We've got a buyer for a mecanum-wheel robot platform: a lab-equipment supplier that kits out robotics courses at colleges, about 60 a year. Students drive it in any direction between benches, map rooms and try out vision code. They and their technicians will take it apart, so think ordinary hex keys and no sharp edges. It carries 40 kg on a flat deck at 1.1 m/s or better, on level indoor floors with cable strips up to 3 mm high, taken straight on. With everything fitted it can be 560 mm long, 520 wide and 270 high, and weigh 25 kg, so that two people can lift it onto a bench.

The buyer sends us the computer (100 x 80 board, M2.5 holes on 86 x 58, 5 V 10 W), the laser scanner (50 square, 70 high, two M3 holes underneath on opposite corners of a 40 mm square) and the camera (25 x 24, holes on 21 x 12.5). Their other add-ons bolt down with M3 on 70 x 20. Everything runs from 12 V. They want four hours of loaded work with the computer on, and 21 hours with no load and the computer off. When it creeps up to a wall or cabinet it has to notice the touch, from any side, and it must survive a 500 N shove on the middle of its front. A stop button has to cut the drive without trusting software, stop it fully loaded within a metre, and take a 250 N thump.

Aim for €2,500 to build, leaving out the parts they send. We have the usual small robotics shop: machining, sheet metal, printers and a wiring bench, with suppliers in reach for castings, mouldings, forgings, extrusions, springs, gears, finishing and circuit boards.

## Design

I budget 22.8 kg for the robot, so with 40 kg aboard it is 62.8 kg and each wheel carries 62.8 × 9.81 / 4 = 154 N. For strips taken at speed I allow 2.5 times that, 385 N on one wheel. Rolling resistance at 3% of the weight is 18 N.

**Keeping four wheels pressed to the floor**

A mecanum platform steers by the balance of its four wheel forces. On a rigid frame, a 3 mm strip under one wheel lifts another off the floor and the robot slews. A rocking axle would cure that without springs, but its pivot would have to sit between battery box and motors, where 5.5 mm is left. So each wheel gets its own swing arm, with a coil spring straight above the axle.

The spring is 2.8 mm wire, 20 mm outside, 8.5 coils: 14.5 N/mm. It is fitted 3.2 mm compressed. Laden it carries about 136 N, or 9.4 mm, so the payload uses 6.2 of the 12 mm upward travel. A 3 mm strip then adds at most 44 N. A polyurethane washer under the deck ends the bump, and a rubber foot on the floor ends the 3 mm of droop.

The wheel's middle is 45.5 mm outboard of the spring, which twists the arm by 154 × 45.5 = 7.0 N·m. In 5 mm plate that is about 0.4 degrees. At 2.5 g the arm's top moves in 1.2 of the 2 mm it has to the spring. A 4 mm arm would twist 1.95 times as much and touch.

The pivot pin takes this moment between side wall and outer pillar, 34 mm apart. Peak drive adds 2.2 / 0.0762 = 29 N of side force at the tread. With the load at a roller's outer end that is (385 × 58.3 + 29 × 76.2) / 34 = 725 N at each support. The 8 mm stainless pin then sees about 208 MPa at its inner bush, against roughly 240 MPa yield. That margin is thin.

**Two motors on one axle line**

At 1.67 N·m rated, a 76.2 mm wheel radius gives 88 N from four wheels. After rolling resistance, 70 N is left, or about 1.1 m/s². A 12 V, 40 W planetary gear motor with 30:1 does this at 147 rpm, which is 1.17 m/s. Its peak is 2.2 N·m. With 27:1 it would make 1.3 m/s, but the four wheels' peak would fall to 7.9 N·m, no more than a start against a 3 mm strip takes.

Each motor is 121.5 mm long. If the gearheads stopped at the wheels' inner faces, the two tails would overlap by 22 mm. So the wheel plates are open rings with an 84 mm bore, and the gearhead reaches 16 mm into the wheel on six standoffs. The tails then stay 10 mm apart.

This also puts the bearings where the load is. A turned housing in front of the gearhead holds two 6802 bearings, and the wheel's middle lies 1.5 mm from the middle of the inner one. As a roller turns through, its contact wanders 12.8 mm sideways. The inner bearing then carries 323 N, or about 810 N in a 2.5 g blow and 980 N with the side force. Some 6802s are rated only 0.8 kN static, so I buy only a make that lists at least 1.1 kN. The separate wheel shaft sees about 160 MPa where it steps down to 10 mm. Keys carry the torque, and a dog-point screw keeps the wheel on.

**Rollers and rings**

Fifteen 19 mm rollers leave gaps of 4.7 degrees in the rolling circle, so the wheel drops 0.06 mm between them. With twelve of the same rollers it would drop 0.33 mm.

Each ring is 2 mm 5052 sheet, laser cut, with 15 tabs bent 45 degrees. Two identical rings face each other, so a wheel needs one blank; the other hand is bent the other way. At 3,600 rollers a year, one mould for the polyurethane tread over a turned nylon core pays. Each roller runs on four 685 bearings, two side by side at each end. In a 2.5 g blow on a roller's end a single one there would see 0.41 kN, where 685s are usually rated under 0.3 kN static. The two together take 385 × 31.6 / 27 = 451 N, or 0.23 kN each if they share it evenly. A larger ball bearing would leave the core hardly any wall. Brass sleeves meet in the middle, so the nuts clamp sleeves and not balls.

**Frame, battery and price**

Sixty a year will not carry casting tools for the frame, so it is flat 5052 plate: a 4 mm floor, a 5 mm deck and 6 mm walls with tapped edges, plus four posts sawn from slotted profile. Small round parts are turned. The camera bracket is printed. Most cut plates are tumbled. Deck, floor and upper bumper plates get a 0.3 mm routed chamfer, so no hand meets a raw rim.

The battery is where price decides most. Lithium would save several kilos, but the 25 kg limit lets me use a 9 kg sealed lead block of 12 V, 26 Ah, which is much cheaper. It sits between the axles, in a box of four walls that also carry the deck. As a strip 178 mm wide on a 178 mm span, the deck sees about 24 MPa from 392 N in its middle; 5052-H32 yields at about 190.

**Feeling a wall, and stopping**

A pressure-sensitive edge would close every gap, but I expect it to cost more than twelve microswitches. I use four units, each with three folded channel segments on sprung pins. They share one upper plate; only the lower plate differs between ends and sides. A segment moves 2 mm at its middle, then meets a nose on both plates: 500 N on about 1.9 × 5 mm is 53 MPa. The pins run in level slots, so a segment struck at its end rocks instead of jamming.

The stop button's two contacts are in series with a relay coil. When the relay drops, it cuts both motor drivers from the battery and lays them across a 0.22 ohm resistor. The laden robot carries 43 J at 1.17 m/s, and the resistor takes 250 W for a second. The button's 3 mm plate is screwed under the deck 23 mm ahead of the button. A 250 N thump gives about 31 MPa at that screw line, and does not tip the empty robot: about the rear axle it turns with 250 × 75.5 = 18.9 N·m, and the weight holds with 224 × 118.5 = 26.5.

**Leads, assembly and service**

The plus lead runs 46 mm to a 30 A main fuse, and everything else lies behind it. Motor leads hang in loops for the arms' travel. Encoder and bus plugs differ in pitch, so they cannot be swapped.

The floor takes walls, posts and boards first. Then come the arms on their pins, the pillars that close them in, rear panel, battery and deck. Wheels, bumpers, front boards and sensors follow. The deck seats the springs, so whenever it goes on or off, the floor stands on 33 mm blocks with the wheels hanging.

**Check against the brief**

- Size: met, 506 × 464 × 244 mm over the bumper's screw heads and the scanner.
- Mass: to be confirmed by weighing; the budget is 22.8 kg.
- Payload, 40 kg: met by calculation for steady driving with the load in the middle of the deck, with 5.8 mm of bump travel left. Near an edge, less is left, and none with the load about 100 mm ahead of or behind the middle; I have to ask the buyer where loads will stand. Shocks of 2.5 g are to be tested: the pivot pin comes close to yield, the inner wheel bearing can see 0.98 kN of the 1.1 it is bought for, and the two 685s at a roller's end can see 0.45 kN together; how evenly the two share the load has to be tested.
- Speed: met forwards, backwards and sideways while the gamepad button named below is held: 1.17 m/s at rated torque. Diagonally only two wheels turn, as on any mecanum drive, and it makes 0.7 times that, 0.83 m/s: missed if the 1.1 holds in every direction. That would take a more powerful gear motor, with 195 rpm at the wheels and no less torque; the buyer has yet to say.
- Strips of 3 mm: to be tested. From rest, both front wheels need 6.5 N·m, and rolling resistance takes up to 1.4 more; the drive gives 8.8 at peak.
- 12 V supply, and holes for the computer, scanner and camera: met, on 86 × 58, opposite corners of a 40 mm square, and 21 × 12.5. The computer's 5 V 10 W: to be tested; the power board is specified for 4 A, or 20 W.
- Add-ons on 70 x 20: met with everything fitted. The deck has the pattern at both ends, but the scanner takes the front one and the stop button's plate two holes of the rear one. The scanner's plate repeats it, but partly beside the scanner. So the deck has a third set, which stays free, between the battery and the stop button's plate.
- Four hours laden: to be tested. About 62 W from 312 Wh is five hours, less what lead loses at that rate.
- 21 hours, no load, computer off: to be tested; it allows 14.9 W.
- Touch from any side: to be tested on walls and cabinet fronts; missed at the corners, where a 54 mm gap lets in a table leg or a cabinet's edge. Each corner needs a sprung segment and switch of its own; the room before the wheel has to be worked out.
- 500 N on the front's middle and 250 N on the button's plate: met by calculation, with 53 and 31 MPa against the same 190. The plastic button itself is to be tested.
- Drive cut without software: missed if the relay's contact welds; otherwise met, as the button's contacts break the relay's coil circuit. A second changeover relay must sit between the battery and the first, on the same button, and the control board must refuse to start if either sticks. The second relay's place and leads in the crowded rear bay, and how the board finds a stuck one, have to be worked out. The model that follows has neither this relay nor the corner segments, and I hold its release until both are made.
- Stop within a metre: to be tested; I estimate 0.7 m from 1.17 m/s.
- Hex keys: met for most screws; lock nuts and standoffs also need a spanner, and the small pan-head screws a crosshead driver.
- No sharp edges: to be confirmed by hand on the first robot; the cut plates are tumbled or chamfered for it.
- €2,500: not costed; prices for all made and bought parts and the assembly hours have to be added up before release. The lead battery, flat plate, shared blanks and single roller mould serve it; 240 roller bearings weigh against it.

Some weak spots stay open. The bumper's 2 mm cannot stop the robot at speed, so there it relies on the scanner, which is blind behind, beside the tail and below its beam, 0.23 m up. That can hurt a leg, so the control board holds it to a creep unless someone who watches the way keeps a button on the gamepad pressed; how slow has to be tested. There is no holding brake, so it parks on level floors only. The bearings have shields but the drive has no seals. Radio from inside the aluminium body reaches only a few metres; if that is too short between benches, the receiver must move outside. At full bump I estimate 1.2 mm between wheel and deck, less when a blow leans the wheel in. How much less has to be worked out before release, and the deck cut back there if they can touch. Changing the battery means taking off the scanner's plate, which covers two of the deck's screws, and then undoing 16 deck screws.

design.py (build123d, millimetres) builds the pieces and their assembly, and ends with product, the parts list, where each made piece names the folder of its shop programs. Its other words: bodies: what moves as one, the first standing still; joins: how the copies of a body hold; joints: a tree, each at 0 in the pose drawn; stops: copies that meet at the end of a range; followers: pushed along until they touch; rolls: how it runs on the floor; springs: their two ends; cables: drawn only; order: each copy with the way it comes from, and how far; show: about six seconds of the product at work; along: threaded on before the wire is fixed; carries: the load of its use; yearly: how many are made in a year; spec: the ratings, loads, sizes and flows of such a product; drives: what moves each axis; tools: tool points with their payload. Part 1 of 4:

FILE: design.py
"""Four-wheel mecanum platform with GPU computer, camera, laser scanner and all-round bumper. The nose points to -y."""

import functools
import math

from build123d import *


CLEAR = {2: 2.4, 2.5: 2.9, 3: 3.4, 4: 4.5, 5: 5.5}  # clearance holes
PITCH = {2: 0.4, 2.5: 0.45, 3: 0.5, 4: 0.7, 5: 0.8}
SINK = 2.24  # ISO 10642 head, in diameters
LEAD_IN = 0.4
EDGE_BREAK = 0.3  # chamfer round both faces of deck, floor and upper bumper carriers; the other plates are tumbled
UP = (Align.CENTER, Align.CENTER, Align.MIN)
DOWN = (Align.CENTER, Align.CENTER, Align.MAX)

# Frame
FLOOR_Z, FLOOR_T = 29, 4
DECK_Z, DECK_T = 161, 5
FLOOR_TOP, DECK_TOP = FLOOR_Z + FLOOR_T, DECK_Z + DECK_T
BAY_H = DECK_Z - FLOOR_TOP
DECK_EDGE = [(0, 176), (50, 175.5), (91, 173), (95.5, 169), (115.5, 93.5), (138.5, 79.5), (138.5, 0)]
FLOOR_EDGE = [(0, 199), (71, 199), (100.5, 185), (100.5, 60), (112, 46), (161, 46), (165, 42), (165, 0)]
POST_X, POST_Y, POST, POST_TAP = 86.5, 158.5, 20, 16
SLOT_W, SLOT_LIP, SLOT_DEEP, SLOT_ROOM = 6, 2, 6, 12  # 20 mm profile, slot 6
WALL_T, WALL_TAP, WALL_SCREW = 6, 11, 50
SIDE_WALL_X, CROSS_WALL_Y, PILLAR_X = 92, 89, 128.5  # middle planes
PILLAR_SCREW = 20.5
PILLAR_EDGE = [(35, FLOOR_TOP), (35, 126), (27, 148), (27, DECK_Z)]
PILLAR_HOLE_Z, PILLAR_WINDOW_Z, PILLAR_WINDOW = 120, 145, 9
OPTION_X, OPTION_YS = 35, (151, 171)  # tapped holes for the scanner, at both ends
ADD_ON_YS = (110, 130)  # a third set, which stays free for add-ons
DECK_TAPS = [(63, 30), (129.5, 30), (129.5, 80)]
TAIL_SCREW = (20, 151.5)
BATTERY = (175, 166, 125)  # 12 V 26 Ah block
BATTERY_POLE, BATTERY_STEP, POLE_D = (68, 70), 15, 14
STRAP_W, STRAP_T, STRAP_LOOP, STRAP_SEWN = 50, 0.5, 80, 15  # runs round the battery and has two hand loops
BATTERY_Z = FLOOR_TOP + STRAP_T
PAD = (100, 25, 3.5)  # squeezed 1 under the deck and 0.5 at the walls
PAD_Z, PAD_Y = 97, 40

# Wheel: 15 rollers at 45 degrees between two rings
WHEEL_R, WHEEL_X, WHEEL_Y = 76.2, 132, 118.5
AXLE_Z = WHEEL_R
ROLLERS, ROLLER_ANGLE, ROLLER_L, ROLLER_D = 15, 45, 37.8, 19  # the length as made: the dry nylon core swells to 38.1 in room air
ROLLER_R = WHEEL_R - ROLLER_D / 2
ROLLER_SPAN, ROLLER_PLAY = 39, 0.4  # between its two tabs, and the room that its bearings leave for the core's shoulders to swell into
TREAD_EDGE, SEAM_W, SEAM_DEEP = 0.8, 0.4, 0.15  # the chamfer that clears the tab's bend, and the mould's seam round the crown
ROLLER_BEARING = (5, 6.9, 9.3, 11, 5)  # 685, two at each end of a roller: bore, inner ring, shields, outside, width
CORE_D, CORE_BORE, CORE_SEAT = 14, 9.5, ROLLER_BEARING[3] - 0.1  # the bearings are pressed into the dry nylon until their sleeves meet, and stay snug as it swells
SLEEVE_D, SLEEVE_BORE, SLEEVE_FLANGE, SLEEVE_FLANGE_T = ROLLER_BEARING[0] + 0.005, 3.2, 6.8, 1  # k5, pressed into the inner ring, up to the flange
SLEEVE_L = ROLLER_SPAN / 2  # two meet in the middle, so that the nuts do not load the balls
SLEEVE_NECK, SLEEVE_SEAT = ROLLER_BEARING[0] - 0.1, SLEEVE_L - SLEEVE_FLANGE_T - 2 * ROLLER_BEARING[4]  # only the seat is tight
CORE_SHOULDER = SLEEVE_SEAT - ROLLER_PLAY / 2
RING_T, RING_GAP, RING_BORE, RING_BEND = 2, 39, 84, 2
TAB_IN, TAB_OUT, TAB_TIP, TAB_RELIEF, AXLE_HOLE = 57.5, 71, 4.2, 1, 3.1
AXLE_L = 52  # a stud with a lock nut at each end
BOLT_CIRCLE, BOLTS, SPACER_D, SPACER_EDGE, SPACER_TAP = 100, 6, 10, 0.3, 12
STAR_T, STAR_TIP, STAR_ROOT = 4, 5.5, 29
HUB_D, HUB_L, HUB_PILOT, HUB_CIRCLE, HUB_SINK, HUB_SINK_D = 30, 10, 16, 22, 2, 6
SHAFT_D, SHAFT_END = 10, 174.5
KEY, KEY_L, KEY_SHAFT, KEY_HUB = 3, 10, 1.8, 1.4  # DIN 6885 for the 10 mm shaft; the gearhead is sold with the same key
DOG_SCREW_L, DOG_D, DOG_L, DOG_HOLE, DOG_DEEP = 10, 2.5, 2, 2.6, 1.8  # ISO 4028 M4: its point stands in the shaft and keeps the wheel on
STAR_X = WHEEL_X + RING_GAP / 2 + RING_T
HUB_X = STAR_X + STAR_T
KEY_TURN = 12  # from the first roller to the keyway, which stands upright

# Swing arm and drive
PIVOT_Y, PIVOT_D, PIVOT_SPIGOT, PIVOT_COLLAR, PIVOT_TAP = 19, 8, 6, 14, 10
ARM = WHEEL_Y - PIVOT_Y
ARM_X, ARM_T, ARM_R = 98.5, 5, 135
BUMP, DROOP = 12, 3  # wheel travel; at full bump the wheel is 1.2 from the deck
BUMP_ANGLE, DROOP_ANGLE = (round(math.degrees(math.asin(v / ARM)), 2) for v in (BUMP, DROOP))
STOP_D, STOP_T = 10, 3  # the droop stop on the floor
BUFFER_D, BUFFER_BORE, BUFFER_T = 40, 14, 4  # the bump stop, a polyurethane washer that the spring guide holds under the deck
BLOCK_W, BLOCK_H, BLOCK_SCREW, BLOCK_TAP = 20, 40, 14, 12
BUSH_OD, BUSH_L, BUSH_FLANGE, BUSH_T = 10, 7.5, 15, 1
PIVOT_X0, PIVOT_X1 = SIDE_WALL_X + WALL_T / 2, PILLAR_X - WALL_T / 2
PIVOT_PLAY, PIVOT_SEAT = 0.2, 2  # end play, and how deep the pin stands in the pillar
BLOCK_X = ARM_X + ARM_T
BLOCK_L = PIVOT_X1 - BUSH_T - PIVOT_PLAY - BLOCK_X
STANDOFF_CIRCLE, STANDOFF_L = 60, 25
FLANGE_AT = 2  # from the gearhead's face to the housing's flange, on which the standoffs end
MOTOR_X = ARM_X + ARM_T + STANDOFF_L - FLANGE_AT  # the gearhead's face
MOTOR_D, GEAR_L, CAN_L, ENCODER_L = 42, 41.5, 67, 13
MOTOR_PILOT, MOTOR_PILOT_L, MOTOR_CIRCLE = 25, 2.5, 35  # 42 mm planetary gearhead
MOTOR_SHAFT, MOTOR_SHAFT_L, MOTOR_KEY_AT = 8, 22, 3.5
HOUSING_FLANGE, HOUSING_FLANGE_T, HOUSING_D, HOUSING_L, HOUSING_WEB = 70, 5, 46, 24, 21.5
BEARING_BORE, BEARING_OD, BEARING_W, BEARING_RING = 15, 24, 5, 17.9  # 6802, of a make rated at least 1.1 kN static
BEARING_SEAT, BEARING_PLAY = BEARING_OD + 0.01, 0.1  # H7: the outer rings slide in, so no press force passes the balls
BEARING_AT = (4.5, 17.5)  # from the gearhead's face
RUN_OUT_AT, RUN_OUT_D = 14.5, 4  # the cross hole in which the socket's keyway ends
CIRCLIP_T, CIRCLIP_GROOVE = 1, 14.3  # DIN 471 for 15 mm
CRADLE_X, CRADLE_T, CRADLE_R, CRADLE_SPACER_D = 71, 4, 24, 8
CRADLE_EAR, CRADLE_FOOT = 5, 14
SEAT_L = ARM_X - CRADLE_X - CRADLE_T
SEAT_W, SEAT_LOW, SEAT_TOP, SEAT_POCKET = 40, 21.5, 31.5, 3  # from the axle
SPRING_OD, SPRING_WIRE, SPRING_COILS, SPRING_FREE = 20, 2.8, 8.5, 53.5  # 14.5 N/mm: the rated load takes 6.2 of the travel and leaves 84 N a wheel
GUIDE_T, GUIDE_D, GUIDE_L = 2, 13.8, 16
SPRING_Z = AXLE_Z + SEAT_TOP - SEAT_POCKET
SPRING_L = DECK_Z - BUFFER_T - GUIDE_T - SPRING_Z

# Bumper: a unit's origin is the middle of its face, +y points into the robot
BUMPER_NOSE, BUMPER_SIDE = 251, 230
CARRIER_T, CARRIER_GAP = 2, 6
LOWER_T = 3
LOWER_Z = FLOOR_Z - LOWER_T
UPPER_Z = FLOOR_Z + CARRIER_GAP
BUMPER_Z = FLOOR_Z + CARRIER_GAP / 2
SEGMENT_L, SEGMENT_H, SEGMENT_T, SEGMENT_BEND = 105, 20, 1.5, 1.5
SEGMENT_TOP, SEGMENT_LOW, SEGMENT_SQUARE, SEGMENT_CUT = 16, 8, 5, 15  # flanges, and their clipped corners, which clear a drooping wheel when the segment rocks
SEGMENT_X, SEGMENT_Y, SEGMENT_TURN = 106.5, 26.5, 27
FOLD_HOLES, FOLD_PITCH, FOLD_D, FACE_HOLE, FACE_HOLE_D = 13, 7.5, 1.5, 45, 2
TRAVEL, NOSE_W = 2, 2  # at the middle of a segment, where a nose on the carriers stops it
PIN_X, PIN_D, PIN_HEAD, PIN_HEAD_T, PIN_TAP = 30, 4, 5.5, 3, 7
PIN_SOCKET = (2.5, 2, 3.2)  # a key holds the pin against its face screw: across flats, depth, drilled depth
GUIDE_SCREW, GUIDE_Y = 37.7, 16
GUIDE_BLOCK, GUIDE_SLOT = (16, 8, CARRIER_GAP), (5.2, 4.2)  # a level slot: a segment hit at its end rocks with 0.6 to spare
GUIDE_BLOCK_X, GUIDE_BLOCK_Y = 34, 15
PIN_L = GUIDE_BLOCK_Y + GUIDE_BLOCK[1] / 2 - SEGMENT_T
RETURN_OD, RETURN_WIRE, RETURN_COILS, RETURN_FREE = 5.4, 0.4, 8, 14.5
RETURN_L = PIN_L - GUIDE_BLOCK[1]
SWITCH_PITCH, SWITCH_SWING, SWITCH_TILT = 6.5, 10.5, 4  # tilted, to keep its hinge clear of a rocking segment
LEVER_PRESSED = (5.4, 6.1)  # the lever's tip from the switch's holes: it switches at 6.4, and may go to 5.8
SWITCH_SLOT, SWITCH_SET = 2.2, (-0.5, 2)  # each switch is set in two slots, forward or back, to where its own lever trips
NUT_PLATE = (11, 4.5, 2)
WINDOW, WINDOW_Y = (11, 9), 27
NOTCH_W, NOTCH_Y = 16, 22  # under the junction board's pins, and for the switch wires
CARRIER_EDGE = [(50, 12.5), (40, 19.5), (25, 19.5), (24.5, 27), (14, 33), (-6, 34.5)]  # along an outer segment
CARRIER_DEPTH = 44
CARRIER_SPACERS = [(50.5, 37.5), (101, 52.5)]
NOSE_SCREWS = [(25, 57), (68, 60.5)]
SIDE_SCREWS = [(39, 73), (0, 86)]
JUNCTION, JUNCTION_Y, JUNCTION_SCREW = (31, 17), 35.5, (11.6, -4.5)

# Boards on the front carrier: x across, y up
BOARD_T = 1.6
PANEL_Y = POST_Y + POST / 2
FRONT_T, FRONT_Z, EAR_X, EAR_H, EAR_R, FRONT_X, FRONT_H = 3, 127, 96.5, 62, 10, 77, 68
COMPUTER, COMPUTER_AT, COMPUTER_RISE = (100, 80), (-20.5, 120), 5
COMPUTER_HOLE_XS, HOLE_ZS = (-66.5, 19.5), (98, 156)  # Jetson Nano carrier, 86 x 58
POWER, POWER_X, POWER_RISE, POWER_SCREW_X = (57, 66), 44.5, 20, 69.5
POWER_Y = PANEL_Y + FRONT_T + POWER_RISE
BOARD_POST_L = POWER_RISE - COMPUTER_RISE - BOARD_T
POST_SOCKET = (1.5, 2, 3)  # across flats, depth, drilled depth
HEADER_AT, HEADER_ROWS, HEADER_PITCH, HEADER_BAR, HEADER_PIN, HEADER_PIN_L = (41.5, 7), 20, 2.54, 2.4, 0.64, 6  # Jetson Nano header J41
STACKING_ROWS, STACKING_H = 5, 11  # on pins 1 to 10, down to the header's bar: 5 V on 2 and 4, ground on 6 and 9
USB_XS, USB_TIERS, USB_MOUTH = (-7, 9.5), (5.6, 13.6), -43  # USB type A, 12 x 4.5
CONTROL, CONTROL_Y, CONTROL_HOLES, BOARD_RISE = (66, 92), -142, (59, 85), 5
DRIVER, DRIVER_Z, DRIVER_HOLES = (100, 46), 135, (92, 38)

# Scanner, camera and tail
SCANNER_RISE, SCANNER_PLATE_T, SCANNER_Y, SCANNER_HOLE = 5, 3, -117, 20
SCANNER_PLATE_EDGE = [(0, -176), (38, -176), (61, -163), (61, -97), (40, -84), (0, -84)]
SCANNER_TAPS = [(27, -88), (35, -88), (27, -98), (35, -108)]
SCANNER_Z = DECK_TOP + SCANNER_RISE + SCANNER_PLATE_T
SCANNER_W, SCANNER_BASE, SCANNER_STEP, SCANNER_CAP, SCANNER_H = 50, 42, 54, 62, 70
BRACKET_T, BRACKET_W, BRACKET_H, BRACKET_Y, CAMERA_TILT, CAMERA_BOSS = 3, 26, 37, -190.5, 18, 2
BRACKET_EDGE = [(0, -146), (39, -146), (39, -175), (13, -189), (0, -189)]
RIB_X, RIB_H, RIB_END, BRACKET_SLEEVE = 10, 22, -168, 4.5
CAMERA, CAMERA_UP, CAMERA_T = (25, 24), 15, 1
CAMERA_HOLES = [(x, y) for x in (-10.5, 10.5) for y in (-10, 2.5)]  # Raspberry Pi camera, 21 x 12.5
TAIL_T, STOP_Y = 3, 194
TAIL_EDGE = [(0, 135), (68, 135), (68, 176), (60, 213), (0, 213)]
REAR_T, REAR_LOW, REAR_TOP, REAR_SCREW_ZS = 2, 40, 156, (60, 140)
FUSES_AT, MAIN_SWITCH_AT, CHARGE_AT, GROMMET_AT = [(-63, 143), (-46, 121)], (38, 132), (62, 132), (0, 100)
RELAY_AT, TERMINALS_AT, TERMINAL_PITCH, TERMINAL_HOLES = (46, 153), (-32, 155), 11, 55
RESISTOR_AT, RESISTOR_HOLES, RESISTOR_TAG, RESISTOR_AXIS = (-25, 118), (18.3, 19.8), 23.5, 7.5  # 25 W aluminium housing
CLIP_GAP, CLIP_REACH, CLIP_PAD, CLIP_W, CLIP_HIGH, CLIP_LOW = 7.6, 10.5, 7, 10, 136.5, 44.5  # on the side walls
RECEIVER, RECEIVER_AT = (26, 38, 10), (-40, 125)


def turned(point, degrees):
    c, s = math.cos(math.radians(degrees)), math.sin(math.radians(degrees))
    return point[0] * c - point[1] * s, point[0] * s + point[1] * c


def polar(radius, count, start=0):
    return [turned((radius, 0), start + 360 * k / count) for k in range(count)]


def both(*points):
    """The points and their images across the y axis."""
    return list(dict.fromkeys((s * x, y) for x, y in points for s in (1, -1)))


def four(*points):
    return list(dict.fromkeys((x, s * y) for x, y in both(*points) for s in (1, -1)))


def whole(half):
    """An outline from its right half."""
    right = [p for p in half if p[0]]
    return right + [(-x, y) for x, y in reversed(right)]


def all_round(quarter):
    """An outline from one quarter."""
    inner = [p for p in quarter if p[0] and p[1]]
    return whole(inner + [(x, -y) for x, y in reversed(inner)])


def outline(points, radius=0):
    """A face through the points, with rounded corners."""
    if sum(a[0] * b[1] - a[1] * b[0] for a, b in zip(points, points[1:] + points[:1])) < 0:
        points = points[::-1]
    with BuildSketch(mode=Mode.PRIVATE) as sketch:
        Polygon(*points, align=None)
        if radius:
            fillet(sketch.vertices(), radius)
    return sketch.sketch


def at(origin, z=(0, 0, 1), x=None):
    return Plane(origin, x_dir=x or ((1, 0, 0) if abs(z[0]) < 0.5 else (0, 1, 0)), z_dir=z).location


def holes(points, d):
    with Locations(*points):
        Hole(d / 2)


def sunk_holes(points, m, z, way=1):
    with Locations(*[at((x, y, z), (0, 0, way)) for x, y in points]):
        CounterSinkHole(CLEAR[m] / 2, SINK * m / 2, counter_sink_angle=90)


def blind_holes(places, d, depth):
    with Locations(*places):
        Cylinder(d / 2, depth, align=DOWN, mode=Mode.SUBTRACT)


def drilled_depth(m, thread):
    """The tap drill goes three pitches deeper than the thread."""
    return thread + 3 * PITCH[m]


def blind_taps(places, m, thread):
    blind_holes(places, m - PITCH[m], drilled_depth(m, thread))
    blind_holes(places, m, thread)


def tapped_end(m, thread, z, way):
    """A blind thread in a turned profile, from its mouth at z to the axis."""
    core, deep = (m - PITCH[m]) / 2, z + way * drilled_depth(m, thread)
    return [(m / 2, z), (m / 2, z + way * thread), (core, z + way * thread), (core, deep), (0, deep)]


def key_socket(size, z):
    """A hexagon socket down from z, in a hole that is drilled deeper for the chips."""
    across, depth, drilled = size
    rod(across, z - drilled, z, mode=Mode.SUBTRACT)
    hexagon(across, z - depth, z, Mode.SUBTRACT)


def windows(points, w, h, radius, depth):
    for place in points:
        extrude(Location(place) * outline(all_round([(w / 2, h / 2)]), radius), amount=depth, mode=Mode.SUBTRACT)


def lathed(*points):
    """A solid of revolution about z from its (radius, z) corners."""
    with BuildPart() as part:
        with BuildSketch(Plane.XZ):
            Polygon(*points, align=None)
        revolve(axis=Axis.Z)
    return part.part


# Frame

WALL_SCREWS = four((SIDE_WALL_X, WALL_SCREW), (WALL_SCREW, CROSS_WALL_Y), (PILLAR_X, PILLAR_SCREW))
POSTS = four((POST_X, POST_Y))
SPRINGS = four((POST_X, WHEEL_Y))
OPTION_HOLES = both(*[(OPTION_X, -y) for y in OPTION_YS])
DECK_HOLES = four(*DECK_TAPS, *OPTION_HOLES) + both(*[(OPTION_X, y) for y in ADD_ON_YS])
CONTROL_SCREWS = [(x, CONTROL_Y + y) for x, y in four((CONTROL_HOLES[0] / 2, CONTROL_HOLES[1] / 2))]
TERMINAL_SCREWS = [(TERMINALS_AT[0] + s * TERMINAL_HOLES / 2, TERMINALS_AT[1]) for s in (-1, 1)]
RELAY_SCREW = (RELAY_AT[0] + 20, RELAY_AT[1])
RESISTOR_FEET = [(s * RESISTOR_HOLES[0] / 2, s * RESISTOR_HOLES[1] / 2) for s in (-1, 1)]
RESISTOR_SCREWS = [(RESISTOR_AT[0] + x, RESISTOR_AT[1] + y) for x, y in RESISTOR_FEET]


def make_deck():
    with BuildPart() as deck:
        extrude(outline(all_round(DECK_EDGE), 2), amount=DECK_T)
        sunk_holes(POSTS + SPRINGS, 5, DECK_T)
        sunk_holes(WALL_SCREWS + four(TAIL_SCREW), 3, DECK_T)
        holes(DECK_HOLES, 3)
    return deck.part


def make_floor():
    with BuildPart() as floor:
        extrude(outline(all_round(FLOOR_EDGE), 2), amount=FLOOR_T)
        holes(POSTS, CLEAR[5])
        holes(WALL_SCREWS, CLEAR[3])
        holes(four(*[(x, BUMPER_NOSE - y) for x, y in NOSE_SCREWS], *[(BUMPER_SIDE - y, x) for x, y in SIDE_SCREWS]), CLEAR[3])
        holes(four((157, 17)), 5.5)
        holes(CONTROL_SCREWS + TERMINAL_SCREWS + RESISTOR_SCREWS + [RELAY_SCREW], 3)
    return floor.part


def post_section():
    half, core = POST / 2, POST / 2 - SLOT_DEEP
    slot = [(half + 1, SLOT_W / 2), (half - SLOT_LIP, SLOT_W / 2), (half - SLOT_LIP, SLOT_ROOM / 2), (core + 3, SLOT_ROOM / 2), (core, SLOT_ROOM / 2 - 3)]
    slot += [(x, -y) for x, y in reversed(slot)]
    with BuildSketch() as section:
        RectangleRounded(POST, POST, 1)
        for angle in (0, 90, 180, 270):
            add(outline([turned(p, angle) for p in slot]), mode=Mode.SUBTRACT)
        Circle((5 - PITCH[5]) / 2, mode=Mode.SUBTRACT)
    return section.sketch


def make_post():
    with BuildPart() as post:
        extrude(post_section(), amount=BAY_H)
        blind_holes([at((0, 0, BAY_H)), at((0, 0, 0), (0, 0, -1))], 5, POST_TAP)
    return post.part


def edge_taps(x):
    """M3 holes in a wall's upper and lower edge. Walls are drawn with y as the height above the ground."""
    blind_taps([at((s * x, z, WALL_T / 2), (0, way, 0)) for s in (-1, 1) for z, way in ((DECK_Z, 1), (FLOOR_TOP, -1))], 3, WALL_TAP)


def make_side_wall():
    half = CROSS_WALL_Y + WALL_T / 2
    with BuildPart() as wall:
        extrude(outline(whole([(half, FLOOR_TOP), (half, DECK_Z)]), 1), amount=WALL_T)
        windows(both((58, (FLOOR_TOP + DECK_Z) / 2)), 40, 88, 8, WALL_T)
        holes(both((PIVOT_Y, AXLE_Z)), PIVOT_SPIGOT)
        edge_taps(WALL_SCREW)
    return wall.part


DRIVER_SCREWS = [(x, DRIVER_Z + y) for x, y in four((DRIVER_HOLES[0] / 2, DRIVER_HOLES[1] / 2))]


def make_cross_wall():
    half = SIDE_WALL_X - WALL_T / 2 - 0.2
    with BuildPart() as wall:
        extrude(outline(whole([(half, FLOOR_TOP), (half, 138), (58, 138), (58, DECK_Z)]), 2), amount=WALL_T)  # the battery leads pass over the steps
        windows(both((40, 66)), 64, 30, 8, WALL_T)
        holes(DRIVER_SCREWS, 3)
        edge_taps(WALL_SCREW)
    return wall.part


def make_pillar(seats=True):
    with BuildPart() as pillar:
        extrude(outline(whole(PILLAR_EDGE), 2), amount=WALL_T)
        windows([(0, PILLAR_WINDOW_Z)], PILLAR_WINDOW, PILLAR_WINDOW, 1, WALL_T)
        holes(both((PIVOT_Y, AXLE_Z), (PIVOT_Y, PILLAR_HOLE_Z)), CLEAR[5])
        windows([(0, FLOOR_TOP)], 16, 12, 1, WALL_T)  # for the bumper's ribbon
        edge_taps(PILLAR_SCREW)
        if seats:
            blind_holes([at((x, y, 0), (0, 0, -1)) for x, y in both((PIVOT_Y, AXLE_Z))], PIVOT_D, PIVOT_SEAT)
    return pillar.part


def make_battery_pad():
    with BuildPart() as pad:
        with BuildSketch():
            RectangleRounded(*PAD[:2], 3)
        extrude(amount=PAD[2])
    return pad.part


def make_board_carrier():
    with BuildPart() as carrier:
        with BuildSketch():
            with Locations((0, FRONT_Z)):
                RectangleRounded(2 * EAR_X, EAR_H, EAR_R)
                RectangleRounded(2 * FRONT_X, FRONT_H - 0.6, 1)
        extrude(amount=FRONT_T)
        holes(both((POST_X, FRONT_Z)), CLEAR[5])
        holes([(x, z) for x in COMPUTER_HOLE_XS for z in HOLE_ZS], 2.5)
        holes([(POWER_SCREW_X, z) for z in HOLE_ZS], 3)
    return carrier.part


BOARD_POST = [(0, -5), (0.9, -5), (1.25, -4.65), (1.25, -1.4), (0.95, -1.4), (0.95, 0), (2.5, 0), (2.5, BOARD_POST_L), (1.5, BOARD_POST_L), (1.5, BOARD_POST_L + 1.2), (1.2, BOARD_POST_L + 1.5), (0, BOARD_POST_L + 1.5)]


def make_board_post():
    """Screws the computer down; its pip stands in the power board's hole."""
    with BuildPart() as post:
        add(lathed(*BOARD_POST))
        key_socket(POST_SOCKET, BOARD_POST[-1][1])
    return post.part


def make_rear_panel():
    with BuildPart() as panel:
        extrude(outline(whole([(EAR_X, REAR_LOW), (EAR_X, REAR_TOP)]), 5), amount=REAR_T)
        holes(both(*[(POST_X, z) for z in REAR_SCREW_ZS]), CLEAR[5])
        holes(FUSES_AT, 15.2)
        holes([CHARGE_AT], 8.2)
        holes([GROMMET_AT], 10)
        windows([MAIN_SWITCH_AT], 19.2, 13, 0, REAR_T)  # 21 x 15 rocker switch
    return panel.part


TAIL_UNDER_SCREWS = both((OPTION_X, OPTION_YS[1]))  # at the deck's edge, they take a blow on the stop button


def make_tail_plate():
    with BuildPart() as tail:
        extrude(outline(whole(TAIL_EDGE), 3), amount=TAIL_T)
        holes(both(TAIL_SCREW), 3)
        sunk_holes(TAIL_UNDER_SCREWS, 3, 0, -1)
        holes([(0, STOP_Y)], 22.3)  # 22 mm control station hole
    return tail.part


SCANNER_SCREWS = [(s * SCANNER_HOLE, SCANNER_Y - s * SCANNER_HOLE) for s in (-1, 1)]


def make_scanner_plate():
    with BuildPart() as plate:
        extrude(outline(whole(SCANNER_PLATE_EDGE), 2), amount=SCANNER_PLATE_T)
        holes(OPTION_HOLES + SCANNER_SCREWS, CLEAR[3])
        holes(both(*SCANNER_TAPS), 3)
    return plate.part


CAMERA_FACE = Location((0, BRACKET_Y, 0), (90 + CAMERA_TILT, 0, 0))  # the bracket's leaning front
CAMERA_SEAT = CAMERA_FACE * Location((0, CAMERA_UP, CAMERA_BOSS))


def make_camera_bracket():
    with BuildPart() as bracket:
        extrude(outline(whole(BRACKET_EDGE), 1.5), amount=BRACKET_T)
        with BuildSketch(Plane(CAMERA_FACE)):
            with Locations((0, BRACKET_H / 2)):
                RectangleRounded(BRACKET_W, BRACKET_H, 1.5)
            with Locations((0, BRACKET_H - 7)):
                Rectangle(18, 7, mode=Mode.SUBTRACT)  # the flat cable passes here
        extrude(amount=-BRACKET_T)
        rib = [tuple((CAMERA_FACE * Pos(0, up, -1)).position)[1:] for up in (0, RIB_H)] + [(RIB_END, BRACKET_T), (RIB_END, 0), (BRACKET_Y + BRACKET_T, 0)]
        for x in (RIB_X, -RIB_X - BRACKET_T):
            extrude(Plane.YZ.offset(x) * outline(rib), amount=BRACKET_T, dir=(1, 0, 0))
        seats = [CAMERA_SEAT * Location(p) for p in CAMERA_HOLES]
        with Locations(*seats):
            Cylinder(2.2, CAMERA_BOSS + 0.5, align=DOWN)
        blind_holes(seats, 1.6, 6)
        holes(OPTION_HOLES, BRACKET_SLEEVE + 0.2)
    return bracket.part


# Wheel

TAB_CORNER = ROLLER_SPAN / 2 / math.sin(math.radians(ROLLER_ANGLE)) - RING_GAP / 2  # where a tab's inner face meets the ring's
TAB_SETBACK = RING_BEND * math.tan(math.radians(ROLLER_ANGLE / 2))
TAB_START = TAB_CORNER - TAB_SETBACK
TAB_REACH = RING_GAP / 2 / math.sin(math.radians(ROLLER_ANGLE)) - ROLLER_SPAN / 2 - TAB_SETBACK  # from the bend to the hole
ROLLER_PITCH = 360 / ROLLERS


def ring_disc():
    """The flat part of a ring: a ratchet of teeth, each ending at its bend, with a round relief under it."""
    root = TAB_START - 1.5
    with BuildSketch() as disc:
        with BuildLine():
            for k in range(ROLLERS):
                here = lambda u, v, step=k: turned((u, v), step * ROLLER_PITCH)
                low = TAB_IN - 2 * TAB_RELIEF
                Polyline(here(low, root + 1.5, k - 1), here(TAB_OUT, TAB_START - 4), here(TAB_OUT, TAB_START), here(TAB_IN, TAB_START), here(TAB_IN, root))
                ThreePointArc(here(TAB_IN, root), here(TAB_IN - TAB_RELIEF, root - TAB_RELIEF), here(low, root))
                Line(here(low, root), here(low, root + 1.5))
        make_face()
        Circle(RING_BORE / 2, mode=Mode.SUBTRACT)
        with PolarLocations(BOLT_CIRCLE / 2, BOLTS):
            Circle(CLEAR[5] / 2, mode=Mode.SUBTRACT)
    return disc.sketch


def ring_tab():
    """A tab's flat outline, y from the end of its bend."""
    with BuildSketch() as tab:
        with BuildLine():
            tip = CenterArc((ROLLER_R, TAB_REACH), TAB_TIP, 15, 125)
            Polyline(tip @ 1, (TAB_IN, 0), (TAB_OUT, 0), tip @ 0)
        make_face()
    return tab.sketch


TAB_PLANE = Location((0, TAB_START, -RING_BEND), (-ROLLER_ANGLE, 0, 0)) * Location((0, 0, RING_BEND))


@functools.cache
def make_ring_right():
    with BuildPart() as tab:
        with BuildSketch(Plane.XZ.offset(-TAB_START)):
            with Locations((TAB_IN, 0)):
                Rectangle(TAB_OUT - TAB_IN, RING_T, align=Align.MIN)
        revolve(axis=Axis((0, TAB_START, -RING_BEND), (-1, 0, 0)), revolution_arc=ROLLER_ANGLE)
        extrude(TAB_PLANE * ring_tab(), amount=RING_T, dir=Plane(TAB_PLANE).z_dir)
        blind_holes([TAB_PLANE * Location((ROLLER_R, TAB_REACH, RING_T))], AXLE_HOLE, RING_T)
    with BuildPart() as ring:
        extrude(ring_disc(), amount=RING_T, dir=(0, 0, 1))
        with PolarLocations(0, ROLLERS):
            add(tab.part)
    return ring.part


def make_ring_left():
    return mirror(make_ring_right(), Plane.XZ)


def roller_radius(s):
    """The barrel whose crown lies on the wheel's circle."""
    return math.sqrt(WHEEL_R**2 - (s * math.sin(math.radians(ROLLER_ANGLE))) ** 2) - ROLLER_R


def make_roller_tread():
    half = ROLLER_L / 2
    with BuildPart() as tread:
        with BuildSketch(Plane.XZ):
            with BuildLine():
                crown = ThreePointArc(*[(roller_radius(s), s) for s in (SEAM_W / 2, half / 2, half - TREAD_EDGE)])
                Polyline(crown @ 1, (roller_radius(half) - TREAD_EDGE, half), (CORE_D / 2, half), (CORE_D / 2, 0))
                Line((ROLLER_D / 2 - SEAM_DEEP, 0), crown @ 0)
                mirror(about=Plane.XZ)
            make_face()
        revolve(axis=Axis.Z)
    return tread.part


CORE_END = [(CORE_SEAT / 2 + 0.3, ROLLER_L / 2), (CORE_SEAT / 2, ROLLER_L / 2 - 0.3), (CORE_SEAT / 2, CORE_SHOULDER), (CORE_BORE / 2, CORE_SHOULDER)]


def make_roller_core():
    half = [(CORE_D / 2, ROLLER_L / 2), *CORE_END]
    return lathed(*half, *[(r, -z) for r, z in reversed(half)])


def tube(outer, bore, length, edge=0):
    with BuildPart() as part:
        Cylinder(outer / 2, length, align=UP)
        if edge:
            chamfer(part.edges().filter_by(GeomType.CIRCLE), edge)
        Hole(bore / 2)
    return part.part


SLEEVE_STEM = [(SLEEVE_NECK / 2 - 0.3, 0), (SLEEVE_NECK / 2, 0.3), (SLEEVE_NECK / 2, SLEEVE_SEAT - 0.5), (SLEEVE_D / 2, SLEEVE_SEAT)]
SLEEVE = [*SLEEVE_STEM, (SLEEVE_D / 2, SLEEVE_L - SLEEVE_FLANGE_T), (SLEEVE_FLANGE / 2, SLEEVE_L - SLEEVE_FLANGE_T), (SLEEVE_FLANGE / 2, SLEEVE_L)]


def make_roller_sleeve():
    return lathed(*SLEEVE, (SLEEVE_BORE / 2, SLEEVE_L), (SLEEVE_BORE / 2, 0))


def make_wheel_spacer():
    with BuildPart() as spacer:
        add(tube(SPACER_D, 5 - PITCH[5], RING_GAP, SPACER_EDGE))
        blind_holes([at((0, 0, RING_GAP)), at((0, 0, 0), (0, 0, -1))], 5, SPACER_TAP)
    return spacer.part


HUB_SCREWS = polar(HUB_CIRCLE / 2, 4, 45)


def make_drive_plate():
    with BuildPart() as star:
        with BuildSketch() as shape:
            corners = [turned(p, 360 * k / BOLTS) for k in range(BOLTS) for p in ((BOLT_CIRCLE / 2 + STAR_TIP, -STAR_TIP), (BOLT_CIRCLE / 2 + STAR_TIP, STAR_TIP), turned((STAR_ROOT, 0), 180 / BOLTS))]
            Polygon(*corners, align=None)
            fillet(shape.vertices(), 4.5)
        extrude(amount=STAR_T)
        holes(polar(BOLT_CIRCLE / 2, BOLTS), CLEAR[5])
        holes([(0, 0)], HUB_PILOT + 0.2)
        holes([turned(p, KEY_TURN) for p in HUB_SCREWS], 3)
    return star.part


HUB_PILOT_L = STAR_T - 0.5
HUB_SET_SCREWS = [(1, 0), (0, 1)]  # one on the key, one into the shaft
HUB = [(SHAFT_D / 2 + 0.4, -HUB_PILOT_L), (HUB_PILOT / 2 - 0.5, -HUB_PILOT_L), (HUB_PILOT / 2, 0.5 - HUB_PILOT_L), (HUB_PILOT / 2, 0), (HUB_D / 2, 0), (HUB_D / 2, HUB_L - 0.5), (HUB_D / 2 - 0.5, HUB_L), (SHAFT_D / 2, HUB_L), (SHAFT_D / 2, 0.4 - HUB_PILOT_L)]


def make_hub():
    with BuildPart() as hub:
        add(lathed(*HUB))
        Box(SHAFT_D / 2 + KEY_HUB, KEY, 40, align=(Align.MIN, Align.CENTER, Align.CENTER), mode=Mode.SUBTRACT)
        with Locations(*[(x, y, HUB_L) for x, y in HUB_SCREWS]):
            CounterBoreHole(CLEAR[3] / 2, HUB_SINK_D / 2, HUB_SINK)
        blind_holes([at((x * HUB_D / 2, y * HUB_D / 2, HUB_L / 2), (x, y, 0)) for x, y in HUB_SET_SCREWS], 4, HUB_D / 2)
    return hub.part


# Drive: z runs outward from the gearhead's face

SHAFT_SHOULDER = HUB_X - HUB_PILOT_L - MOTOR_X
SHAFT_L = SHAFT_END - MOTOR_X
SHAFT_HEAD = BEARING_AT[0] - 1.5
GROOVE_AT = BEARING_AT[1] + BEARING_W
KEYWAY_AT, DOG_AT = HUB_X - MOTOR_X - 1.5, HUB_X - MOTOR_X + HUB_L / 2
SHAFT_COLLAR, SEAT_D, END_D, SOCKET_END = 17.5, BEARING_BORE + 0.01, SHAFT_D - 0.02, MOTOR_SHAFT_L + 0.6  # k5 seats, a slip fit in the hub
GROOVE = (GROOVE_AT, GROOVE_AT + CIRCLIP_T + 0.1)
BETWEEN = (BEARING_AT[0] + BEARING_W, BEARING_AT[1])  # the room between the two bearings
RELIEF_D, RELIEF = BEARING_BORE - 0.1, (BETWEEN[0] + 1, BETWEEN[1] - 1)  # only the seats are tight
SHAFT_END_PROFILE = [(SHAFT_D / 2 - 0.5, SHAFT_L), (END_D / 2, SHAFT_L - 0.5), (END_D / 2, SHAFT_SHOULDER), (RELIEF_D / 2 - 0.5, SHAFT_SHOULDER), (RELIEF_D / 2, SHAFT_SHOULDER - 0.5), (RELIEF_D / 2, GROOVE[1])]
SHAFT_HEAD_PROFILE = [(SEAT_D / 2, BEARING_AT[0]), (SHAFT_COLLAR / 2, BEARING_AT[0]), (SHAFT_COLLAR / 2, SHAFT_HEAD)]
SHAFT_GROOVE = [(CIRCLIP_GROOVE / 2, GROOVE[1]), (CIRCLIP_GROOVE / 2, GROOVE[0]), (SEAT_D / 2, GROOVE[0])]
SHAFT_RELIEF = [(SEAT_D / 2, RELIEF[1]), (RELIEF_D / 2, RELIEF[1]), (RELIEF_D / 2, RELIEF[0]), (SEAT_D / 2, RELIEF[0])]
SHAFT_SOCKET = [(MOTOR_SHAFT / 2 + 0.4, SHAFT_HEAD), (MOTOR_SHAFT / 2, SHAFT_HEAD + 0.4), (MOTOR_SHAFT / 2, SOCKET_END), (MOTOR_SHAFT / 2 - 0.1, SOCKET_END), (MOTOR_SHAFT / 2 - 0.1, SOCKET_END + 0.6), (0, SOCKET_END + 0.6)]
SHAFT = [(0, SHAFT_L), *SHAFT_END_PROFILE, *SHAFT_GROOVE, *SHAFT_RELIEF, *SHAFT_HEAD_PROFILE, *SHAFT_SOCKET]


def make_wheel_shaft():
    with BuildPart() as shaft:
        add(lathed(*SHAFT))
        with BuildSketch(Plane.YZ.offset(SHAFT_D / 2 - KEY_SHAFT)):
            with Locations((0, KEYWAY_AT + 20)):
                SlotOverall(40, KEY, rotation=90)  # the keyway runs out at the end
        extrude(amount=KEY, mode=Mode.SUBTRACT)
        blind_holes([at((0, END_D / 2, DOG_AT), (0, 1, 0))], DOG_HOLE, DOG_DEEP)
        block(0, MOTOR_SHAFT / 2 + KEY_HUB, -KEY / 2, KEY / 2, SHAFT_HEAD, RUN_OUT_AT, Mode.SUBTRACT)  # for the gearhead's key
        blind_holes([at((SEAT_D / 2, 0, RUN_OUT_AT), (1, 0, 0))], RUN_OUT_D, SEAT_D / 2)
    return shaft.part


BEARING_SPACER = (SHAFT_COLLAR, BEARING_BORE + 0.1, BETWEEN[1] - BETWEEN[0])


def make_bearing_spacer():
    return tube(*BEARING_SPACER)


STANDOFFS = polar(STANDOFF_CIRCLE / 2, 6)
MOTOR_SCREWS = polar(MOTOR_CIRCLE / 2, 4, 45)
MOTOR_GRIP, MOTOR_SINK = 10, 7.5  # housing under the motor screws' heads
HOUSING_BORE = [(BEARING_OD / 2 + 0.5, HOUSING_L), (BEARING_SEAT / 2, HOUSING_L - 0.5), (BEARING_SEAT / 2, BETWEEN[1] - BEARING_PLAY), (HOUSING_WEB / 2, BETWEEN[1] - BEARING_PLAY), (HOUSING_WEB / 2, BETWEEN[0]), (BEARING_SEAT / 2, BETWEEN[0]),
                (BEARING_SEAT / 2, 3.5), (MOTOR_PILOT / 2 + 0.025, 3), (MOTOR_PILOT / 2 + 0.025, 0.4), (MOTOR_PILOT / 2 + 0.425, 0)]
FLANGE_TOP = FLANGE_AT + HOUSING_FLANGE_T
HOUSING_BACK = [(HOUSING_D / 2 - 0.5, 0), (HOUSING_D / 2, 0.5), (HOUSING_D / 2, FLANGE_AT), (HOUSING_FLANGE / 2 - 0.5, FLANGE_AT), (HOUSING_FLANGE / 2, FLANGE_AT + 0.5)]
HOUSING_SKIN = [*HOUSING_BACK, (HOUSING_FLANGE / 2, FLANGE_TOP), (HOUSING_D / 2, FLANGE_TOP), (HOUSING_D / 2, HOUSING_L - 0.5), (HOUSING_D / 2 - 0.5, HOUSING_L)]


def make_bearing_housing():
    with BuildPart() as housing:
        add(lathed(*HOUSING_SKIN, *HOUSING_BORE))
        holes(STANDOFFS, CLEAR[4])
        with Locations(*[(x, y, HOUSING_L) for x, y in MOTOR_SCREWS]):
            CounterBoreHole(CLEAR[4] / 2, MOTOR_SINK / 2, HOUSING_L - MOTOR_GRIP)
    return housing.part


LEVEL_STANDOFFS = [p for p in STANDOFFS if abs(p[1]) < 1]
TIE_STANDOFFS = [p for p in STANDOFFS if abs(p[1]) > 1]


@functools.cache
def make_arm_right():
    """The pivot is the origin. The horn's top lies flat on the bump stop at full bump; the lower edge stays above the bumper's ribbons."""
    horn = [turned((x, DECK_Z - BUFFER_T - AXLE_Z), -BUMP_ANGLE) for x in (88, 107)]
    with BuildPart() as arm:
        with BuildSketch() as shape:
            with BuildLine():
                edge = Polyline((130, -32), (82, -32), (76, -25), (-14, -22), (-14, 22), (90, 46), *horn)
                ThreePointArc(horn[1], (ARM_R, 0), edge @ 0)
            make_face()
            fillet(shape.vertices(), 2)
        extrude(amount=ARM_T, dir=(0, 0, 1))
        holes([(ARM, 0)], MOTOR_D + 1)
        holes([(0, 0)], BUSH_FLANGE + 1)
        holes([(ARM + x, y) for x, y in TIE_STANDOFFS], CLEAR[4])
        sunk_holes([(ARM + x, y) for x, y in LEVEL_STANDOFFS] + [(0, BLOCK_SCREW), (0, -BLOCK_SCREW)], 4, 0, -1)
    return arm.part


def make_arm_left():
    return mirror(make_arm_right(), Plane.YZ)


def make_pivot_block():
    with BuildPart() as block:
        Box(BLOCK_W, BLOCK_H, BLOCK_L, align=UP)
        Hole(BUSH_OD / 2)
        chamfer(block.edges().filter_by(GeomType.CIRCLE), LEAD_IN)
        blind_taps([at((0, s * BLOCK_SCREW, 0), (0, 0, -1)) for s in (-1, 1)], 4, BLOCK_TAP)
    return block.part


PIVOT_L = PIVOT_X1 + PIVOT_SEAT - PIVOT_X0
PIVOT_SHOULDER = BLOCK_X - BUSH_T - 0.1 - PIVOT_X0
PIVOT_PIN = [(0, -5), (PIVOT_SPIGOT / 2 - 0.5, -5), (PIVOT_SPIGOT / 2 - 0.015, -4.5), (PIVOT_SPIGOT / 2 - 0.015, 0), (PIVOT_COLLAR / 2, 0), (PIVOT_COLLAR / 2, PIVOT_SHOULDER), (PIVOT_D / 2 - 0.02, PIVOT_SHOULDER), (PIVOT_D / 2 - 0.02, PIVOT_L - 0.4), (PIVOT_D / 2 - 0.4, PIVOT_L),
             *tapped_end(5, PIVOT_TAP, PIVOT_L, -1)]


def make_pivot_pin():
    return lathed(*PIVOT_PIN)


def make_motor_cradle():
    """Its waist keeps clear of the cross wall; its foot lands on the droop stop."""
    x, y = TIE_STANDOFFS[0]
    sole = DROOP + FLOOR_TOP + STOP_T - AXLE_Z
    with BuildPart() as cradle:
        with BuildSketch():
            RectangleRounded(2 * (x + CRADLE_EAR), 2 * (y + CRADLE_EAR), CRADLE_EAR)
            Circle(CRADLE_R)
            with Locations((0, sole / 2)):
                RectangleRounded(CRADLE_FOOT, -sole, 2)
        extrude(amount=CRADLE_T)
        holes([(0, 0)], MOTOR_D + 0.3)
        holes(TIE_STANDOFFS, CLEAR[4])
    return cradle.part


POCKET_D, POCKET_AT = SPRING_OD + 0.4, POST_X - CRADLE_X - CRADLE_T
SEAT_SCREWS = [p for p in TIE_STANDOFFS if p[1] > 0]


def make_spring_seat():
    with BuildPart() as seat:
        with Locations((0, (SEAT_LOW + SEAT_TOP) / 2, 0)):
            Box(SEAT_W, SEAT_TOP - SEAT_LOW, SEAT_L, align=UP)
        blind_holes([at((0, SEAT_TOP, POCKET_AT), (0, 1, 0))], POCKET_D, SEAT_POCKET)
        holes(SEAT_SCREWS, CLEAR[4])
    return seat.part


def make_cradle_spacer():
    return tube(CRADLE_SPACER_D, CLEAR[4], SEAT_L)


GUIDE_NOSE = [(GUIDE_D / 2 - 1.5, GUIDE_L), (GUIDE_D / 2, GUIDE_L - 4), (GUIDE_D / 2, BUFFER_T + GUIDE_T), (SPRING_OD / 2, BUFFER_T + GUIDE_T)]
SPRING_GUIDE = [(2.5, GUIDE_L), *GUIDE_NOSE, (SPRING_OD / 2, BUFFER_T), (GUIDE_D / 2, BUFFER_T), (GUIDE_D / 2, 0), (2.5, 0)]


def make_spring_guide():
    return lathed(*SPRING_GUIDE)


def make_suspension_spring():
    return tube(SPRING_OD, SPRING_OD - 2 * SPRING_WIRE, SPRING_L)


# Bumper

def on_segment(side, *points):
    """Points given along the middle (0) or an outer (1, -1) segment, in the unit."""
    return [(side * SEGMENT_X + x, abs(side) * SEGMENT_Y + y) for x, y in (turned(p, side * SEGMENT_TURN) for p in points)]


def on_segments(*points):
    return [p for side in (-1, 0, 1) for p in on_segment(side, *points)]


def on_switch(*points):
    """Points given from a switch's holes, along its segment. The pressed lever's tip lies on the nose."""
    return [(x, STOP_EDGE + y) for x, y in (turned((LEVER_PRESSED[0] - a, LEVER_PRESSED[1] - b), SWITCH_TILT) for a, b in points)]


# The edge falls away from each nose as far as a segment rocks about its far pin, so a hit anywhere trips the switch
STOP_EDGE = SEGMENT_T + TRAVEL
ROCKED = (CARRIER_EDGE[0][0], STOP_EDGE + TRAVEL * (CARRIER_EDGE[0][0] - NOSE_W / 2) / (PIN_X + NOSE_W / 2))
CARRIER_FRONT = [(NOSE_W / 2, STOP_EDGE), ROCKED] + on_segment(1, (-ROCKED[0], ROCKED[1]), (-NOSE_W / 2, STOP_EDGE), (NOSE_W / 2, STOP_EDGE), ROCKED)
GUIDE_SCREWS = on_segments(*both((GUIDE_SCREW, GUIDE_Y)))
SWITCH_SCREWS = both((SWITCH_PITCH / 2, 0))
SET_RANGE = SWITCH_SET[1] - SWITCH_SET[0]
SET_MIDDLES = [Location(on_segment(side, *on_switch((0, -sum(SWITCH_SET) / 2)))[0], (0, 0, side * SEGMENT_TURN + SWITCH_TILT)) for side in (-1, 0, 1)]
JUNCTION_MOUNTS = both(JUNCTION_SCREW)
JUNCTION_SCREWS = [(x, JUNCTION_Y + y) for x, y in JUNCTION_MOUNTS]


def make_upper_carrier():
    with BuildPart() as carrier:
        extrude(outline(whole(CARRIER_FRONT + on_segment(1, *CARRIER_EDGE) + [(62, CARRIER_DEPTH + 1.5), (50, CARRIER_DEPTH), (NOTCH_W / 2, CARRIER_DEPTH), (NOTCH_W / 2, NOTCH_Y)]), 2), amount=CARRIER_T)
        places = both((PIN_X, WINDOW_Y)) + [Location(on_segment(s, (-s * PIN_X, WINDOW_Y - 1))[0], (0, 0, s * SEGMENT_TURN)) for s in (-1, 1)]
        windows(places, *WINDOW, 1, CARRIER_T)
        windows(SET_MIDDLES, NUT_PLATE[0] + 0.6, NUT_PLATE[1] + SET_RANGE, 1, CARRIER_T)  # the nut plates slide here
        holes(GUIDE_SCREWS + both(*CARRIER_SPACERS), CLEAR[3])
        holes(JUNCTION_SCREWS, 3)
    return carrier.part


def lower_carrier(tongue, screws):
    with BuildPart() as carrier:
        extrude(outline(whole(CARRIER_FRONT + on_segment(1, *CARRIER_EDGE[:5]) + tongue), 2), amount=LOWER_T)
        holes(GUIDE_SCREWS + both(*CARRIER_SPACERS), 3)
        holes(both(*screws), CLEAR[3])
        with BuildSketch():
            with Locations(*[middle * Location(point) for middle in SET_MIDDLES for point in SWITCH_SCREWS]):
                SlotCenterToCenter(SET_RANGE, SWITCH_SLOT, rotation=90)
        extrude(amount=LOWER_T, mode=Mode.SUBTRACT)
    return carrier.part


def make_nut_plate():
    with BuildPart() as plate:
        with BuildSketch():
            RectangleRounded(*NUT_PLATE[:2], 1)
        extrude(amount=NUT_PLATE[2])
        holes(SWITCH_SCREWS, 2)
    return plate.part


def make_end_carrier():
    return lower_carrier([(96, 67)], NOSE_SCREWS)


def make_side_carrier():
    return lower_carrier([(84, 53), (55, 72), (44, 92)], SIDE_SCREWS)


FOLD_XS = [(k - FOLD_HOLES // 2) * FOLD_PITCH for k in range(FOLD_HOLES)]


def flange_corners(depth):
    return [(SEGMENT_L / 2, SEGMENT_SQUARE), (SEGMENT_L / 2 - SEGMENT_CUT * (depth - SEGMENT_SQUARE) / (SEGMENT_TOP - SEGMENT_SQUARE), depth)]

def make_bumper_segment():
    """A channel: its face lies on y = 0, its flanges reach toward +y."""
    half, high, r = SEGMENT_L / 2, SEGMENT_H / 2, SEGMENT_BEND
    with BuildPart() as segment:
        with BuildSketch(Plane.YZ):
            with Locations((SEGMENT_TOP, 0)):
                RectangleRounded(2 * SEGMENT_TOP, SEGMENT_H, r + SEGMENT_T)
                RectangleRounded(2 * (SEGMENT_TOP - SEGMENT_T), SEGMENT_H - 2 * SEGMENT_T, r, mode=Mode.SUBTRACT)
        extrude(amount=half, both=True)
        for depth, way in ((SEGMENT_TOP, 1), (SEGMENT_LOW, -1)):
            waste = whole([(half, 2 * SEGMENT_TOP), *flange_corners(depth)])
            extrude(outline(waste), amount=high, dir=(0, 0, way), mode=Mode.SUBTRACT)
        face = lambda x: at((x, 0, 0), (0, -1, 0))
        blind_holes([face(s * PIN_X) for s in (-1, 1)], CLEAR[2.5], SEGMENT_T)
        blind_holes([face(s * FACE_HOLE) for s in (-1, 1)], FACE_HOLE_D, SEGMENT_T)
        with Locations(*[at((x, 0, s * high), (0, -1, s)) for x in FOLD_XS for s in (-1, 1)]):  # both folds are perforated, and bending opens the holes outward
            Cone(FOLD_D / 4, 0.8 * FOLD_D, 4, align=DOWN, mode=Mode.SUBTRACT)
    return segment.part


def make_guide_block():
    with BuildPart() as block:
        Box(*GUIDE_BLOCK)
        holes([(GUIDE_SCREW - GUIDE_BLOCK_X, GUIDE_Y - GUIDE_BLOCK_Y)], CLEAR[3])
        with BuildSketch(Plane.XZ):
            with Locations((PIN_X - GUIDE_BLOCK_X, 0)):
                SlotOverall(*GUIDE_SLOT)
        extrude(amount=GUIDE_BLOCK[1], both=True, mode=Mode.SUBTRACT)
    return block.part


GUIDE_PIN = [(PIN_D / 2 - 0.3, 0), (PIN_D / 2 - 0.04, 0.3), (PIN_D / 2 - 0.04, PIN_L), (PIN_HEAD / 2, PIN_L), (PIN_HEAD / 2, PIN_L + PIN_HEAD_T), (0, PIN_L + PIN_HEAD_T), *tapped_end(2.5, PIN_TAP, 0, 1)[::-1]]


def make_guide_pin():
    with BuildPart() as pin:
        add(lathed(*GUIDE_PIN))
        key_socket(PIN_SOCKET, PIN_L + PIN_HEAD_T)
    return pin.part


def make_return_spring():
    return tube(RETURN_OD, RETURN_OD - 2 * RETURN_WIRE, RETURN_L)


# Circuit boards, bare

POWER_HOLES = [(x - POWER_X, z - FRONT_Z) for x in (COMPUTER_HOLE_XS[1], POWER_SCREW_X) for z in HOLE_ZS]
CONTROL_MOUNTS = four((CONTROL_HOLES[0] / 2, CONTROL_HOLES[1] / 2))
DRIVER_MOUNTS = four((DRIVER_HOLES[0] / 2, DRIVER_HOLES[1] / 2))
BOARD_HOLE, BOARD_R = 3.2, 1

POWER_SOCKETS = {"in": ("Power", (22.6, 20.2), 0)}
CONTROL_SOCKETS = {"in": ("Power", (27, -22), 90), "out": ("Power", (27, -32), 90), "receiver": ("Signal", (-17, -30), 0), "rear link": ("Signal", (-2.5, -30), 0), "front link": ("Signal", (12, -30), 0), "stop": ("Stop", (0, 0), 0),
                   **{name: ("Ribbon", (11 * k - 18, -14), 90) for k, name in enumerate(("left", "right", "rear", "front"))}}
DRIVER_SOCKETS = {"in": ("Supply", (0, -18), 0), "link": ("Signal", (0, 18), 0), **{f"motor {s}": ("Power", (42 * s, -4.5), 90) for s in (-1, 1)}, **{f"encoder {s}": ("Encoder", (31 * s, 18), 0) for s in (-1, 1)}}
JUNCTION_SOCKETS = {"out": ("Ribbon", (0, 3.8), 0)}
SWITCH_SOCKETS = [(4.4 * side, -4.6) for side in (-1, 0, 1)]
ROCKERS, CONTROL_USB = [(17.3, 7), (17.3, -9.2)], (-30, -14)


def header_pins(rows):
    """From the middle, pin 1 first: it lies at the end by the ports, in the outer column."""
    return [(s * HEADER_PITCH / 2, (row - (rows - 1) / 2) * HEADER_PITCH) for row in range(rows) for s in (1, -1)]


STACKING_AT = (COMPUTER_AT[0] + HEADER_AT[0] - POWER_X, COMPUTER_AT[1] + HEADER_AT[1] - FRONT_Z - (HEADER_ROWS - STACKING_ROWS) * HEADER_PITCH / 2)
STACKING_PINS, STACKING_HOLE = [(STACKING_AT[0] + x, STACKING_AT[1] + y) for x, y in header_pins(STACKING_ROWS)], 1
CAPACITORS, CAPACITOR_D, CAPACITOR_H = [(-23.6, 4.6), (-23.6, -4.4)], 8, 25
PINS = {"Power": (3.96, 1.7), "Supply": (5, 1.8), "Rocker": (7, 1.5), "Capacitor": (3.5, 0.8)}  # pitch and hole of the heavy pins


def bare_board(size, mounts, sockets):
    with BuildPart() as board:
        with BuildSketch():
            RectangleRounded(*size, BOARD_R)
        extrude(amount=BOARD_T)
        holes(mounts, BOARD_HOLE)
        for kind, (x, y), turn in sockets:
            if kind in PINS:
                holes([(x + a, y + b) for a, b in polar(PINS[kind][0] / 2, 2, turn)], PINS[kind][1])
    return board.part


def make_power_board():
    with BuildPart() as board:
        add(bare_board(POWER, POWER_HOLES, [*POWER_SOCKETS.values(), *[("Rocker", place, 0) for place in ROCKERS], *[("Capacitor", place, 0) for place in CAPACITORS]]))
        holes(STACKING_PINS, STACKING_HOLE)
    return board.part


def make_control_board():
    return bare_board(CONTROL, CONTROL_MOUNTS, CONTROL_SOCKETS.values())


def make_driver_board():
    return bare_board(DRIVER, DRIVER_MOUNTS, DRIVER_SOCKETS.values())


def make_junction_board():
    return bare_board(JUNCTION, JUNCTION_MOUNTS, [])


# Standard parts

def hexagon(across, z0, z1, mode=Mode.ADD):
    with BuildSketch(Plane.XY.offset(z0), mode=Mode.PRIVATE) as shape:
        RegularPolygon(across / 2, 6, major_radius=False)
    extrude(Plane.XY.offset(z0) * shape.sketch_local, amount=z1 - z0, mode=mode)


def block(x0, x1, y0, y1, z0, z1, mode=Mode.ADD):
    with Locations((x0, y0, z0)):
        Box(x1 - x0, y1 - y0, z1 - z0, align=Align.MIN, mode=mode)


def rod(d, z0, z1, points=((0, 0),), mode=Mode.ADD):
    with Locations(*[(x, y, z0) for x, y in points]):
        Cylinder(d / 2, z1 - z0, align=UP, mode=mode)


def shank(m, length):
    return [(m / 2, 0.12 * m - length), (0.38 * m, -length), (0, -length)]


def make_cap_screw(m, length):
    head, key = {2: (3.8, 1.5), 2.5: (4.5, 2), 3: (5.5, 2.5), 4: (7, 3), 5: (8.5, 4)}[m]
    with BuildPart() as screw:
        add(lathed((0, m), (0.45 * head, m), (head / 2, 0.9 * m), (head / 2, 0), (m / 2, 0), *shank(m, length)))
        hexagon(key, 0.45 * m, m, Mode.SUBTRACT)
    return screw.part


def make_sunk_screw(m, length):
    with BuildPart() as screw:
        add(lathed((0, 0), (SINK * m / 2, 0), (m / 2, (1 - SINK) * m / 2), *shank(m, length)))
        hexagon({3: 2, 4: 2.5, 5: 3}[m], -0.44 * m, 0, Mode.SUBTRACT)
    return screw.part


def make_button_screw(m, length):
    with BuildPart() as screw:
        add(lathed((0, 0.55 * m), (0.45 * m, 0.55 * m), (0.78 * m, 0.35 * m), (0.95 * m, 0.08 * m), (0.95 * m, 0), (m / 2, 0), *shank(m, length)))
        hexagon(2, 0.2 * m, m, Mode.SUBTRACT)
    return screw.part
